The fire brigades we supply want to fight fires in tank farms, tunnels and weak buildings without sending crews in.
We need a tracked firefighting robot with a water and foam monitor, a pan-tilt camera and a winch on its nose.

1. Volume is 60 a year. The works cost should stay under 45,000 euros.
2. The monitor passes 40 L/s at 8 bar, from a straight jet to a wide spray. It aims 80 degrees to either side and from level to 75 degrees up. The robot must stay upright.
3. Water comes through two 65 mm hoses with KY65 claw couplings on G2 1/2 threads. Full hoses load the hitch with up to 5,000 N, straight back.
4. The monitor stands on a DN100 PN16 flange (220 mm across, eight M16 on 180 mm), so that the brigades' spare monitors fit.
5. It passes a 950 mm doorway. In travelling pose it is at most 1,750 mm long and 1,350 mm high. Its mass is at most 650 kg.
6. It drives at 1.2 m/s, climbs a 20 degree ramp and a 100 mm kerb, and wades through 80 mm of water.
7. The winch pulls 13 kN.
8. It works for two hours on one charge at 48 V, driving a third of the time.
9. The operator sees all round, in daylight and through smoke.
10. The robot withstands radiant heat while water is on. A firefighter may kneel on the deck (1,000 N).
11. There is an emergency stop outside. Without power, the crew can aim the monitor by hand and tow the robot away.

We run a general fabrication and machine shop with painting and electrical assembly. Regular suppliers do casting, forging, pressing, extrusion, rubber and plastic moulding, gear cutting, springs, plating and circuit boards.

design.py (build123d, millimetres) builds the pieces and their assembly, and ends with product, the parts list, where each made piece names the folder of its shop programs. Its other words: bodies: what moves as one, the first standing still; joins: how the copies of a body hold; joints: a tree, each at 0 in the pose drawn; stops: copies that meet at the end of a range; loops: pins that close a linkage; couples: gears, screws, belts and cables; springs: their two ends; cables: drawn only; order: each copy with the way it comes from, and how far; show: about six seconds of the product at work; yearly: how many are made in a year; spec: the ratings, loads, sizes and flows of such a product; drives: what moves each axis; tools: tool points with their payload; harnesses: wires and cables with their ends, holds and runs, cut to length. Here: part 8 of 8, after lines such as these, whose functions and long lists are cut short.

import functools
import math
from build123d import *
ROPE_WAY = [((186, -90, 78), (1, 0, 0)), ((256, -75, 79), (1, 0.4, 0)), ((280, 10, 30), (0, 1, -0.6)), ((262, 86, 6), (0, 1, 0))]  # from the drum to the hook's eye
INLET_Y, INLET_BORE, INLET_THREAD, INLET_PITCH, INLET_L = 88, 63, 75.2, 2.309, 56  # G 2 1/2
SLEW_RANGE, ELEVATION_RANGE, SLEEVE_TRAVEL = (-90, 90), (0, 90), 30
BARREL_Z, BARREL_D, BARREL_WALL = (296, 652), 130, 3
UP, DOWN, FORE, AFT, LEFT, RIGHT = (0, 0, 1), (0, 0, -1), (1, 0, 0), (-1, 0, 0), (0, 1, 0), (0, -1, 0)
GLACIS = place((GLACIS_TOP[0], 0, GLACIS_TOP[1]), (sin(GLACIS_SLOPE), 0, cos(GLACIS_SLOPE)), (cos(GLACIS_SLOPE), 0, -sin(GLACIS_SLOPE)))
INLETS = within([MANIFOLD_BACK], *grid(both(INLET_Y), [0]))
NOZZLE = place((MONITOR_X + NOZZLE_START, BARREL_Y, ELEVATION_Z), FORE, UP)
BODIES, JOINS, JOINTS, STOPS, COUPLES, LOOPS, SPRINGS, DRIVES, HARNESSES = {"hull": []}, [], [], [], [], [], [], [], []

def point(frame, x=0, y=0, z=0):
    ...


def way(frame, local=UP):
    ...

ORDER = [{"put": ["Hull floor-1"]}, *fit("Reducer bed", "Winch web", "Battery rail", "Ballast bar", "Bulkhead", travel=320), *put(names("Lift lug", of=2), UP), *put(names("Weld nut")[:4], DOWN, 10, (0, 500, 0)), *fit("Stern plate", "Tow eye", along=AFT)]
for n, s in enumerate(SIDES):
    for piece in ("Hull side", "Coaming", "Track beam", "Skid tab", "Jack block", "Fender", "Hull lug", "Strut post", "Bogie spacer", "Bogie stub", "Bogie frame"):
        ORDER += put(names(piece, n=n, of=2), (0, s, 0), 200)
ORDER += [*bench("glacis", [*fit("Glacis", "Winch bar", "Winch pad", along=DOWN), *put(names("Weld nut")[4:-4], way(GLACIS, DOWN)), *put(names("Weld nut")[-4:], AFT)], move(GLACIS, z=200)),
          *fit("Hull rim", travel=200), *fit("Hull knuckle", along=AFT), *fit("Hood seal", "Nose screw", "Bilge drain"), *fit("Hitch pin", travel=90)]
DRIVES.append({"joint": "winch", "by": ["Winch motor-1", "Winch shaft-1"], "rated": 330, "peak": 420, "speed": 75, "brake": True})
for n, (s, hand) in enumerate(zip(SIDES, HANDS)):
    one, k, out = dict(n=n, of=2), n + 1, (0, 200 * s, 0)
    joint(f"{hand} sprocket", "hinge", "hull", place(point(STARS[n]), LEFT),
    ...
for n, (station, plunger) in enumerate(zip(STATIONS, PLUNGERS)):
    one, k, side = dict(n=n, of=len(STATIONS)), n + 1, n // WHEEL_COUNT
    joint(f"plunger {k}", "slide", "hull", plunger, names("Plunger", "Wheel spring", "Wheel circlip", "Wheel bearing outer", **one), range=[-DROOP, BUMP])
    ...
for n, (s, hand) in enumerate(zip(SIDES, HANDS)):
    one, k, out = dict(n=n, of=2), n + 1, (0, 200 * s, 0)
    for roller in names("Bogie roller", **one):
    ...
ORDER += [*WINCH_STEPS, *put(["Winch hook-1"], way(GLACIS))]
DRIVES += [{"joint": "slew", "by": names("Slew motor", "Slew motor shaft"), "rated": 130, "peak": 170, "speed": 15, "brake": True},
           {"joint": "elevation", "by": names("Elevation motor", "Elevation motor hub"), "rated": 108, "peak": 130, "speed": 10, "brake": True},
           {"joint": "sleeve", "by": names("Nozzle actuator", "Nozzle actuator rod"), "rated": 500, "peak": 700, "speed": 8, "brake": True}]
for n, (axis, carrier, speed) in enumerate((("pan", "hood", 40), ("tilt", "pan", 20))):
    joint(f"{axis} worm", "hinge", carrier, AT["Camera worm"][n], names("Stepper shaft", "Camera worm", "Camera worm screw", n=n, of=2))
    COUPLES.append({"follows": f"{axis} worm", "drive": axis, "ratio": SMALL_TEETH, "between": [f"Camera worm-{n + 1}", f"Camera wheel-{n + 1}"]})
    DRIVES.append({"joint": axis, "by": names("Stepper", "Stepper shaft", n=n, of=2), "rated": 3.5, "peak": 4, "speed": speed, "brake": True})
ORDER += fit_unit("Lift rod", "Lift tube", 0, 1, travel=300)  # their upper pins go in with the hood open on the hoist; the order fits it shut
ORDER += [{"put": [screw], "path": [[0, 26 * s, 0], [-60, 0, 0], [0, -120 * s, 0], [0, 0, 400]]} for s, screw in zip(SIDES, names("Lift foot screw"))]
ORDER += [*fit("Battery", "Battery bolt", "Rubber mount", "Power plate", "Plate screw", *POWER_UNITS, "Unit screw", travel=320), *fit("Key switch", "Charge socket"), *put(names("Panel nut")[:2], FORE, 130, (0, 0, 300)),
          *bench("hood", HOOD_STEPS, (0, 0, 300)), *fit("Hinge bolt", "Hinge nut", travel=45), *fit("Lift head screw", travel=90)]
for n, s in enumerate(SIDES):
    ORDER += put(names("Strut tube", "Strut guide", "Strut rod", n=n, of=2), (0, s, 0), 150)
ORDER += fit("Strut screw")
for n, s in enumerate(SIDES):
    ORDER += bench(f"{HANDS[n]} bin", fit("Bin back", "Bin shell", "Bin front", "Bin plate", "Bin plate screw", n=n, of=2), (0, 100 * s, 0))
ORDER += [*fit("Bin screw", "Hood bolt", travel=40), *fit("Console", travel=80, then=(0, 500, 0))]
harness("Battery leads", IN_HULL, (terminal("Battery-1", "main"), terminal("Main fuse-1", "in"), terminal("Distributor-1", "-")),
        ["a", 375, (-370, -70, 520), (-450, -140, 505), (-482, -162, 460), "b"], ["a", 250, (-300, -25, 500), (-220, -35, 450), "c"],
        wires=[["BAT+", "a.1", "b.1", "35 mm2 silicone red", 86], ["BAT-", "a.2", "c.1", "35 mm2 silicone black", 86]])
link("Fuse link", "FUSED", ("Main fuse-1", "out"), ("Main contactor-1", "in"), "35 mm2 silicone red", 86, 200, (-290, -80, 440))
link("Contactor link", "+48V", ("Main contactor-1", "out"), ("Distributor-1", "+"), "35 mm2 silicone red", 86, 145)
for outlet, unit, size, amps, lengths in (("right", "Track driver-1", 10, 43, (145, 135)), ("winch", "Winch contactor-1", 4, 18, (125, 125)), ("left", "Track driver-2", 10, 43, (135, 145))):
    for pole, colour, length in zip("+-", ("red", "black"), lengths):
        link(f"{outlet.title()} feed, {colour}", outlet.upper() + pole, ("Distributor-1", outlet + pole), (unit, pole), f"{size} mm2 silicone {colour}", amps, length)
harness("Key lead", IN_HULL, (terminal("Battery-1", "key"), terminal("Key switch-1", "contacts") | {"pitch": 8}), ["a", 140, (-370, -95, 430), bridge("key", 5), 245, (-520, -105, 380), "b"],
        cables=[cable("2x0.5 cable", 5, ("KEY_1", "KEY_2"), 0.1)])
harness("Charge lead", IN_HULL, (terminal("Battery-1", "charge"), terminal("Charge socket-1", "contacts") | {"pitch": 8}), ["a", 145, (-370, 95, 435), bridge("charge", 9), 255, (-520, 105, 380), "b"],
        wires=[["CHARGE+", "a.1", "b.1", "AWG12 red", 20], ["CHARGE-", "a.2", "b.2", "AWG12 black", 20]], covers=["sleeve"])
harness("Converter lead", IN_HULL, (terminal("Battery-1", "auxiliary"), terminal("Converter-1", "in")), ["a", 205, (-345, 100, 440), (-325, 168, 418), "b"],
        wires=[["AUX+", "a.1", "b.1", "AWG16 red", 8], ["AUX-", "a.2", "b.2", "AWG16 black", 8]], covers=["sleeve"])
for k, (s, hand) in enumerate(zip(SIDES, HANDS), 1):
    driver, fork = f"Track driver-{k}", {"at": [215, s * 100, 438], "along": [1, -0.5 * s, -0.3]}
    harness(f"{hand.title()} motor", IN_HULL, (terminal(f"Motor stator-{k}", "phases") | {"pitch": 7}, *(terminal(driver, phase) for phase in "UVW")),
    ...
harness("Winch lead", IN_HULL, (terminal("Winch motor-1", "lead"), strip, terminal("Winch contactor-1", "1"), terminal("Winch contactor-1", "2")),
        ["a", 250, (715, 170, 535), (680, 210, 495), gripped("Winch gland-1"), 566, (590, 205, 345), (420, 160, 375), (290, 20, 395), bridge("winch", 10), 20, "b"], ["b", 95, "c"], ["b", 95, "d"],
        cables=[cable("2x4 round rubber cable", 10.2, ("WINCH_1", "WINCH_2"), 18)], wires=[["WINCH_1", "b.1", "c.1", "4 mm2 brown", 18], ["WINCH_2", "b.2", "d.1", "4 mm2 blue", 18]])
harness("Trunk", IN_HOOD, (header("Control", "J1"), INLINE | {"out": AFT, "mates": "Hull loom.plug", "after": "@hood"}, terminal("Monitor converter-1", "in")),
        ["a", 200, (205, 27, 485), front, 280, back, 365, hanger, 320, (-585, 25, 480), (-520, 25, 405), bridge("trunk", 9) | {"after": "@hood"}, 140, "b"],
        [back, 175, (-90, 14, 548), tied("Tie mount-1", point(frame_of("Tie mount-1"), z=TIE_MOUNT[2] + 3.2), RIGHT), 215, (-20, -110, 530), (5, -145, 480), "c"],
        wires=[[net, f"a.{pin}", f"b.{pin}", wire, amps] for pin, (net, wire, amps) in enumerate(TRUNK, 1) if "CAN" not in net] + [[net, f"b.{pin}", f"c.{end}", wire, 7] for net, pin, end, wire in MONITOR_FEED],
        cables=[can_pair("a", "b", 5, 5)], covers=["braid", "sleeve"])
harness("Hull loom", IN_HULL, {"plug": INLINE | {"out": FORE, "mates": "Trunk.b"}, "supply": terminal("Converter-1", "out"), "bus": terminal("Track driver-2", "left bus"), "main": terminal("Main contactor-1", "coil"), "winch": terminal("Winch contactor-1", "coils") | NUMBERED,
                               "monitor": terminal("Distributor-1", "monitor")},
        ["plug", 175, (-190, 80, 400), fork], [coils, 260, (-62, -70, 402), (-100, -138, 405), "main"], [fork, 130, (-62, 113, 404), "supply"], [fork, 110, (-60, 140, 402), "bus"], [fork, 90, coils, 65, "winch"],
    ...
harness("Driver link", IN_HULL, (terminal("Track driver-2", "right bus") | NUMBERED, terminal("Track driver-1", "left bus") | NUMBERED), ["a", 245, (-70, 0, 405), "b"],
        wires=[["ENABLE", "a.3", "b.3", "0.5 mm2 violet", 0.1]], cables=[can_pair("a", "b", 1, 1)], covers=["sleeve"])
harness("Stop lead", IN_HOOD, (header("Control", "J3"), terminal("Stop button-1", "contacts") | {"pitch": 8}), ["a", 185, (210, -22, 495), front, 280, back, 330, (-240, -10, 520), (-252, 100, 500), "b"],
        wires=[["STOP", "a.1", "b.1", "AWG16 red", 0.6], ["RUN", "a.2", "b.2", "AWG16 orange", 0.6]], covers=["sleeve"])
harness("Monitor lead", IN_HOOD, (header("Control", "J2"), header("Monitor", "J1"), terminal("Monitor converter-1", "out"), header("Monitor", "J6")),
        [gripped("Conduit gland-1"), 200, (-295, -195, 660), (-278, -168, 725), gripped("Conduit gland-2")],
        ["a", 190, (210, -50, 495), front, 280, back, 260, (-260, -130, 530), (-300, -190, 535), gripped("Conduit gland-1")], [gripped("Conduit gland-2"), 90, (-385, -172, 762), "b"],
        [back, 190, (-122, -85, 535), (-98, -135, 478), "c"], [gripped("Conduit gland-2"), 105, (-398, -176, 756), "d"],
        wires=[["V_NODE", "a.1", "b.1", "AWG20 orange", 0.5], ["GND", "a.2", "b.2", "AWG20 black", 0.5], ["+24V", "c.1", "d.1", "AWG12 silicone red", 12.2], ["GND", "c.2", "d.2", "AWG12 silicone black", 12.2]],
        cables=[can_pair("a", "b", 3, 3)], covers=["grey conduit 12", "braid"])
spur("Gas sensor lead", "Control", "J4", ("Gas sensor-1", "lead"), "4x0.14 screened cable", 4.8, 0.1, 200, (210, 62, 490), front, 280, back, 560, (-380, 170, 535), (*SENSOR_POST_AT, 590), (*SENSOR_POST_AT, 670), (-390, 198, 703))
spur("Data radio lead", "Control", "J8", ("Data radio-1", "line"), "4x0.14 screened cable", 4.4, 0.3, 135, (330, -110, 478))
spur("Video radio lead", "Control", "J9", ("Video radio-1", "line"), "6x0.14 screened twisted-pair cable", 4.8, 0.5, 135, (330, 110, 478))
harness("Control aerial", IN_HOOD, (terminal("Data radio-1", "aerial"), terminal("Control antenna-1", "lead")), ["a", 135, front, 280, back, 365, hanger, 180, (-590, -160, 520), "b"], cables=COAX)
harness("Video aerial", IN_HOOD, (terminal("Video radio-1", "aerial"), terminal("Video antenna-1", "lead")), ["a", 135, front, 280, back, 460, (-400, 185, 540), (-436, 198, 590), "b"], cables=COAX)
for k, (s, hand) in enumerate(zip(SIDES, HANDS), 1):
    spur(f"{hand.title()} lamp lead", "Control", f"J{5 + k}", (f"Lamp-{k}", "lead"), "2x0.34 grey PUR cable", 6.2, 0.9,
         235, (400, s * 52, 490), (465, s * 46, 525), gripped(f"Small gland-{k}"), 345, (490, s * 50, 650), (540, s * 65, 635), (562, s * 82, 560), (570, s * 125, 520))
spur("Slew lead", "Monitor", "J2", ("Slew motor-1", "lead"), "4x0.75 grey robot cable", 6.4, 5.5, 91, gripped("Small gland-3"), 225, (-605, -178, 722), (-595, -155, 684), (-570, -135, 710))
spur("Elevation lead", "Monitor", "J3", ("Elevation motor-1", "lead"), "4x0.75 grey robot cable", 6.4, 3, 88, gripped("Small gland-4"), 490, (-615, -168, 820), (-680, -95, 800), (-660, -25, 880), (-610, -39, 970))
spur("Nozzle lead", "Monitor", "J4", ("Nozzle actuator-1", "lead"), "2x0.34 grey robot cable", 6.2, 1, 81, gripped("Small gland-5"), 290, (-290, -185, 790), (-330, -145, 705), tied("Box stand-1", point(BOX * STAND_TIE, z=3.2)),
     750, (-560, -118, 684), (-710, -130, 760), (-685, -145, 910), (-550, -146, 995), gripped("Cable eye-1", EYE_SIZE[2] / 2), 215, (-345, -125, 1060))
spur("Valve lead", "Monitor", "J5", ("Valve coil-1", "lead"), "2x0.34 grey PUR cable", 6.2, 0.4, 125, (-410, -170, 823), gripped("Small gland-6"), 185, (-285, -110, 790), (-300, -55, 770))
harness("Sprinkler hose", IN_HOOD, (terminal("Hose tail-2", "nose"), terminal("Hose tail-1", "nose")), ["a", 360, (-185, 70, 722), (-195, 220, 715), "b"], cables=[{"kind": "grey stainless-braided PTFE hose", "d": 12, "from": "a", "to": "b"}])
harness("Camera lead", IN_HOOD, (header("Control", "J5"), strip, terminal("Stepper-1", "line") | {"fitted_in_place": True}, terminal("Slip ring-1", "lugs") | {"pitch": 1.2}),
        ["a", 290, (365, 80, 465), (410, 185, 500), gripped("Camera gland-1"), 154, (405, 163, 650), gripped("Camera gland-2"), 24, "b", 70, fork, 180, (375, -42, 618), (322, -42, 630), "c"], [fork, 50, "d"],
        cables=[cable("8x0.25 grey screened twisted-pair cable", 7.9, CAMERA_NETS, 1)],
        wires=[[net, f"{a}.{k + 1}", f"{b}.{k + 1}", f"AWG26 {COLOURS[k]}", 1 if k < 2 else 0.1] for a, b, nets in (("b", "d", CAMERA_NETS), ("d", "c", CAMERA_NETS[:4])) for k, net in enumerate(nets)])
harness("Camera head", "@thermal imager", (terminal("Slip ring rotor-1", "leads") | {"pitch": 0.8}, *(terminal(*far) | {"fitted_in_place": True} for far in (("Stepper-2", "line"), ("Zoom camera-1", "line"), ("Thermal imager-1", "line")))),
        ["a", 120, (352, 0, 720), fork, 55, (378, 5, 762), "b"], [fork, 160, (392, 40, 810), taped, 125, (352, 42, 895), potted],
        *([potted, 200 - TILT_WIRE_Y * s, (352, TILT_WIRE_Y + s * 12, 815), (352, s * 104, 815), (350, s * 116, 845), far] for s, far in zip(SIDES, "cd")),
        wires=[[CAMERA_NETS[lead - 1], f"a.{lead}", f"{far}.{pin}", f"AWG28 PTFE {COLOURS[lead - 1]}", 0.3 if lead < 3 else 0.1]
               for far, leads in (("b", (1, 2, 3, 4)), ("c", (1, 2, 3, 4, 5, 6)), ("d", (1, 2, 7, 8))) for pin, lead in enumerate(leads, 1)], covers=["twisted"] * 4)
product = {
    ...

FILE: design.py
    "drives": DRIVES,
    "harnesses": HARNESSES,
    # 48 V, battery, 100 A fuse, main contactor, distributor: two track drivers (50 A each), which feed their motor's phases, 24 V brake and encoder, and the winch contactor (20 A) with the winch lead.
    #   The main contactor first charges the drivers through its resistor, then closes and enables them.
    # 24 V, 15 A, converter on the battery's keyed outlet, by the trunk to the control board. Behind its 7.5 A fuse, each with a polyfuse of its own: lamps (3 A, low-side switches), data radio (0.5 A),
    #   video radio (1.1 A), gas sensor (0.3 A, CAN), and by the camera lead (1.5 A) the pan stepper and, through the slip ring, the tilt stepper and both imagers. Steppers and zoom share an RS-485 bus.
    #   A sixth branch (1.1 A) keeps the monitor board's controller and the spray valve (0.5 A) alive whatever the motors do. 4.4 A in all.
    # 24 V RUN, behind a 2 A fuse of its own and the stop button: only the coils of both contactors, 0.4 A.
    # 24 V for the monitor, 20 A, from its own converter, on the distributor's 10 A fuse and the trunk: 9.5 A, 12.2 at the peaks, by the monitor lead to the monitor board, with outlets for the slew (7.5 A) and
    #   elevation (5 A) motors, whose own CAN drivers serve their brakes and encoders, and a DRV8871 for the sleeve. The stop button opens the main contactor, so cuts tracks, winch and monitor, and the spring brakes close.
    "cables": [{"d": 5, "finish": "grey zinc steel", "through": [["hull", point(GLACIS, *spot), way(GLACIS, toward)] for spot, toward in ROPE_WAY]}],
    "order": ORDER,
    "tools": [{"on": "Foam barrel-1", "at": point(NOZZLE, z=BARREL_Z[1]), "payload_kg": 3}],  # the water in the nozzle
    "spec": {
        "grams": 620000,
        "size": [1580, 840, 1190],
        "volts": 48,
        "run_hours": 2,
        "mates": [["Inlet nipple-1", "G2 1/2"], ["Inlet nipple-2", "G2 1/2"]],
        "flows": [{"of": "water", "bar": 8, "in": point(inlet, z=INLET_L - 5), "out": point(NOZZLE, z=BARREL_Z[1] - 10)} for inlet in INLETS],
        "loads": [{"on": "Nozzle body-1", "newtons": 1600, "way": AFT}, {"on": "Tow eye-1", "newtons": 5000, "way": AFT}, {"on": "Winch drum-1", "newtons": 13000, "way": FORE},  # recoil, two full hoses, the rope
                  {"in": "Riser-1", "bar": 8}, {"in": "Elbow-1", "bar": 8}],
    },
    "show": [
        {"light": True, "move": {"right sprocket": 360, "left sprocket": 360, "elevation": ELEVATION_RANGE[0], "pan": -60, "tilt": -15}, "seconds": 2},
        {"move": {"slew": -50, "elevation": 55, "pan": 40, "tilt": 35}, "seconds": 2},
        {"move": {"slew": 45, "elevation": 25, "sleeve": -SLEEVE_TRAVEL, "winch": 150}, "seconds": 2},
    ],
}
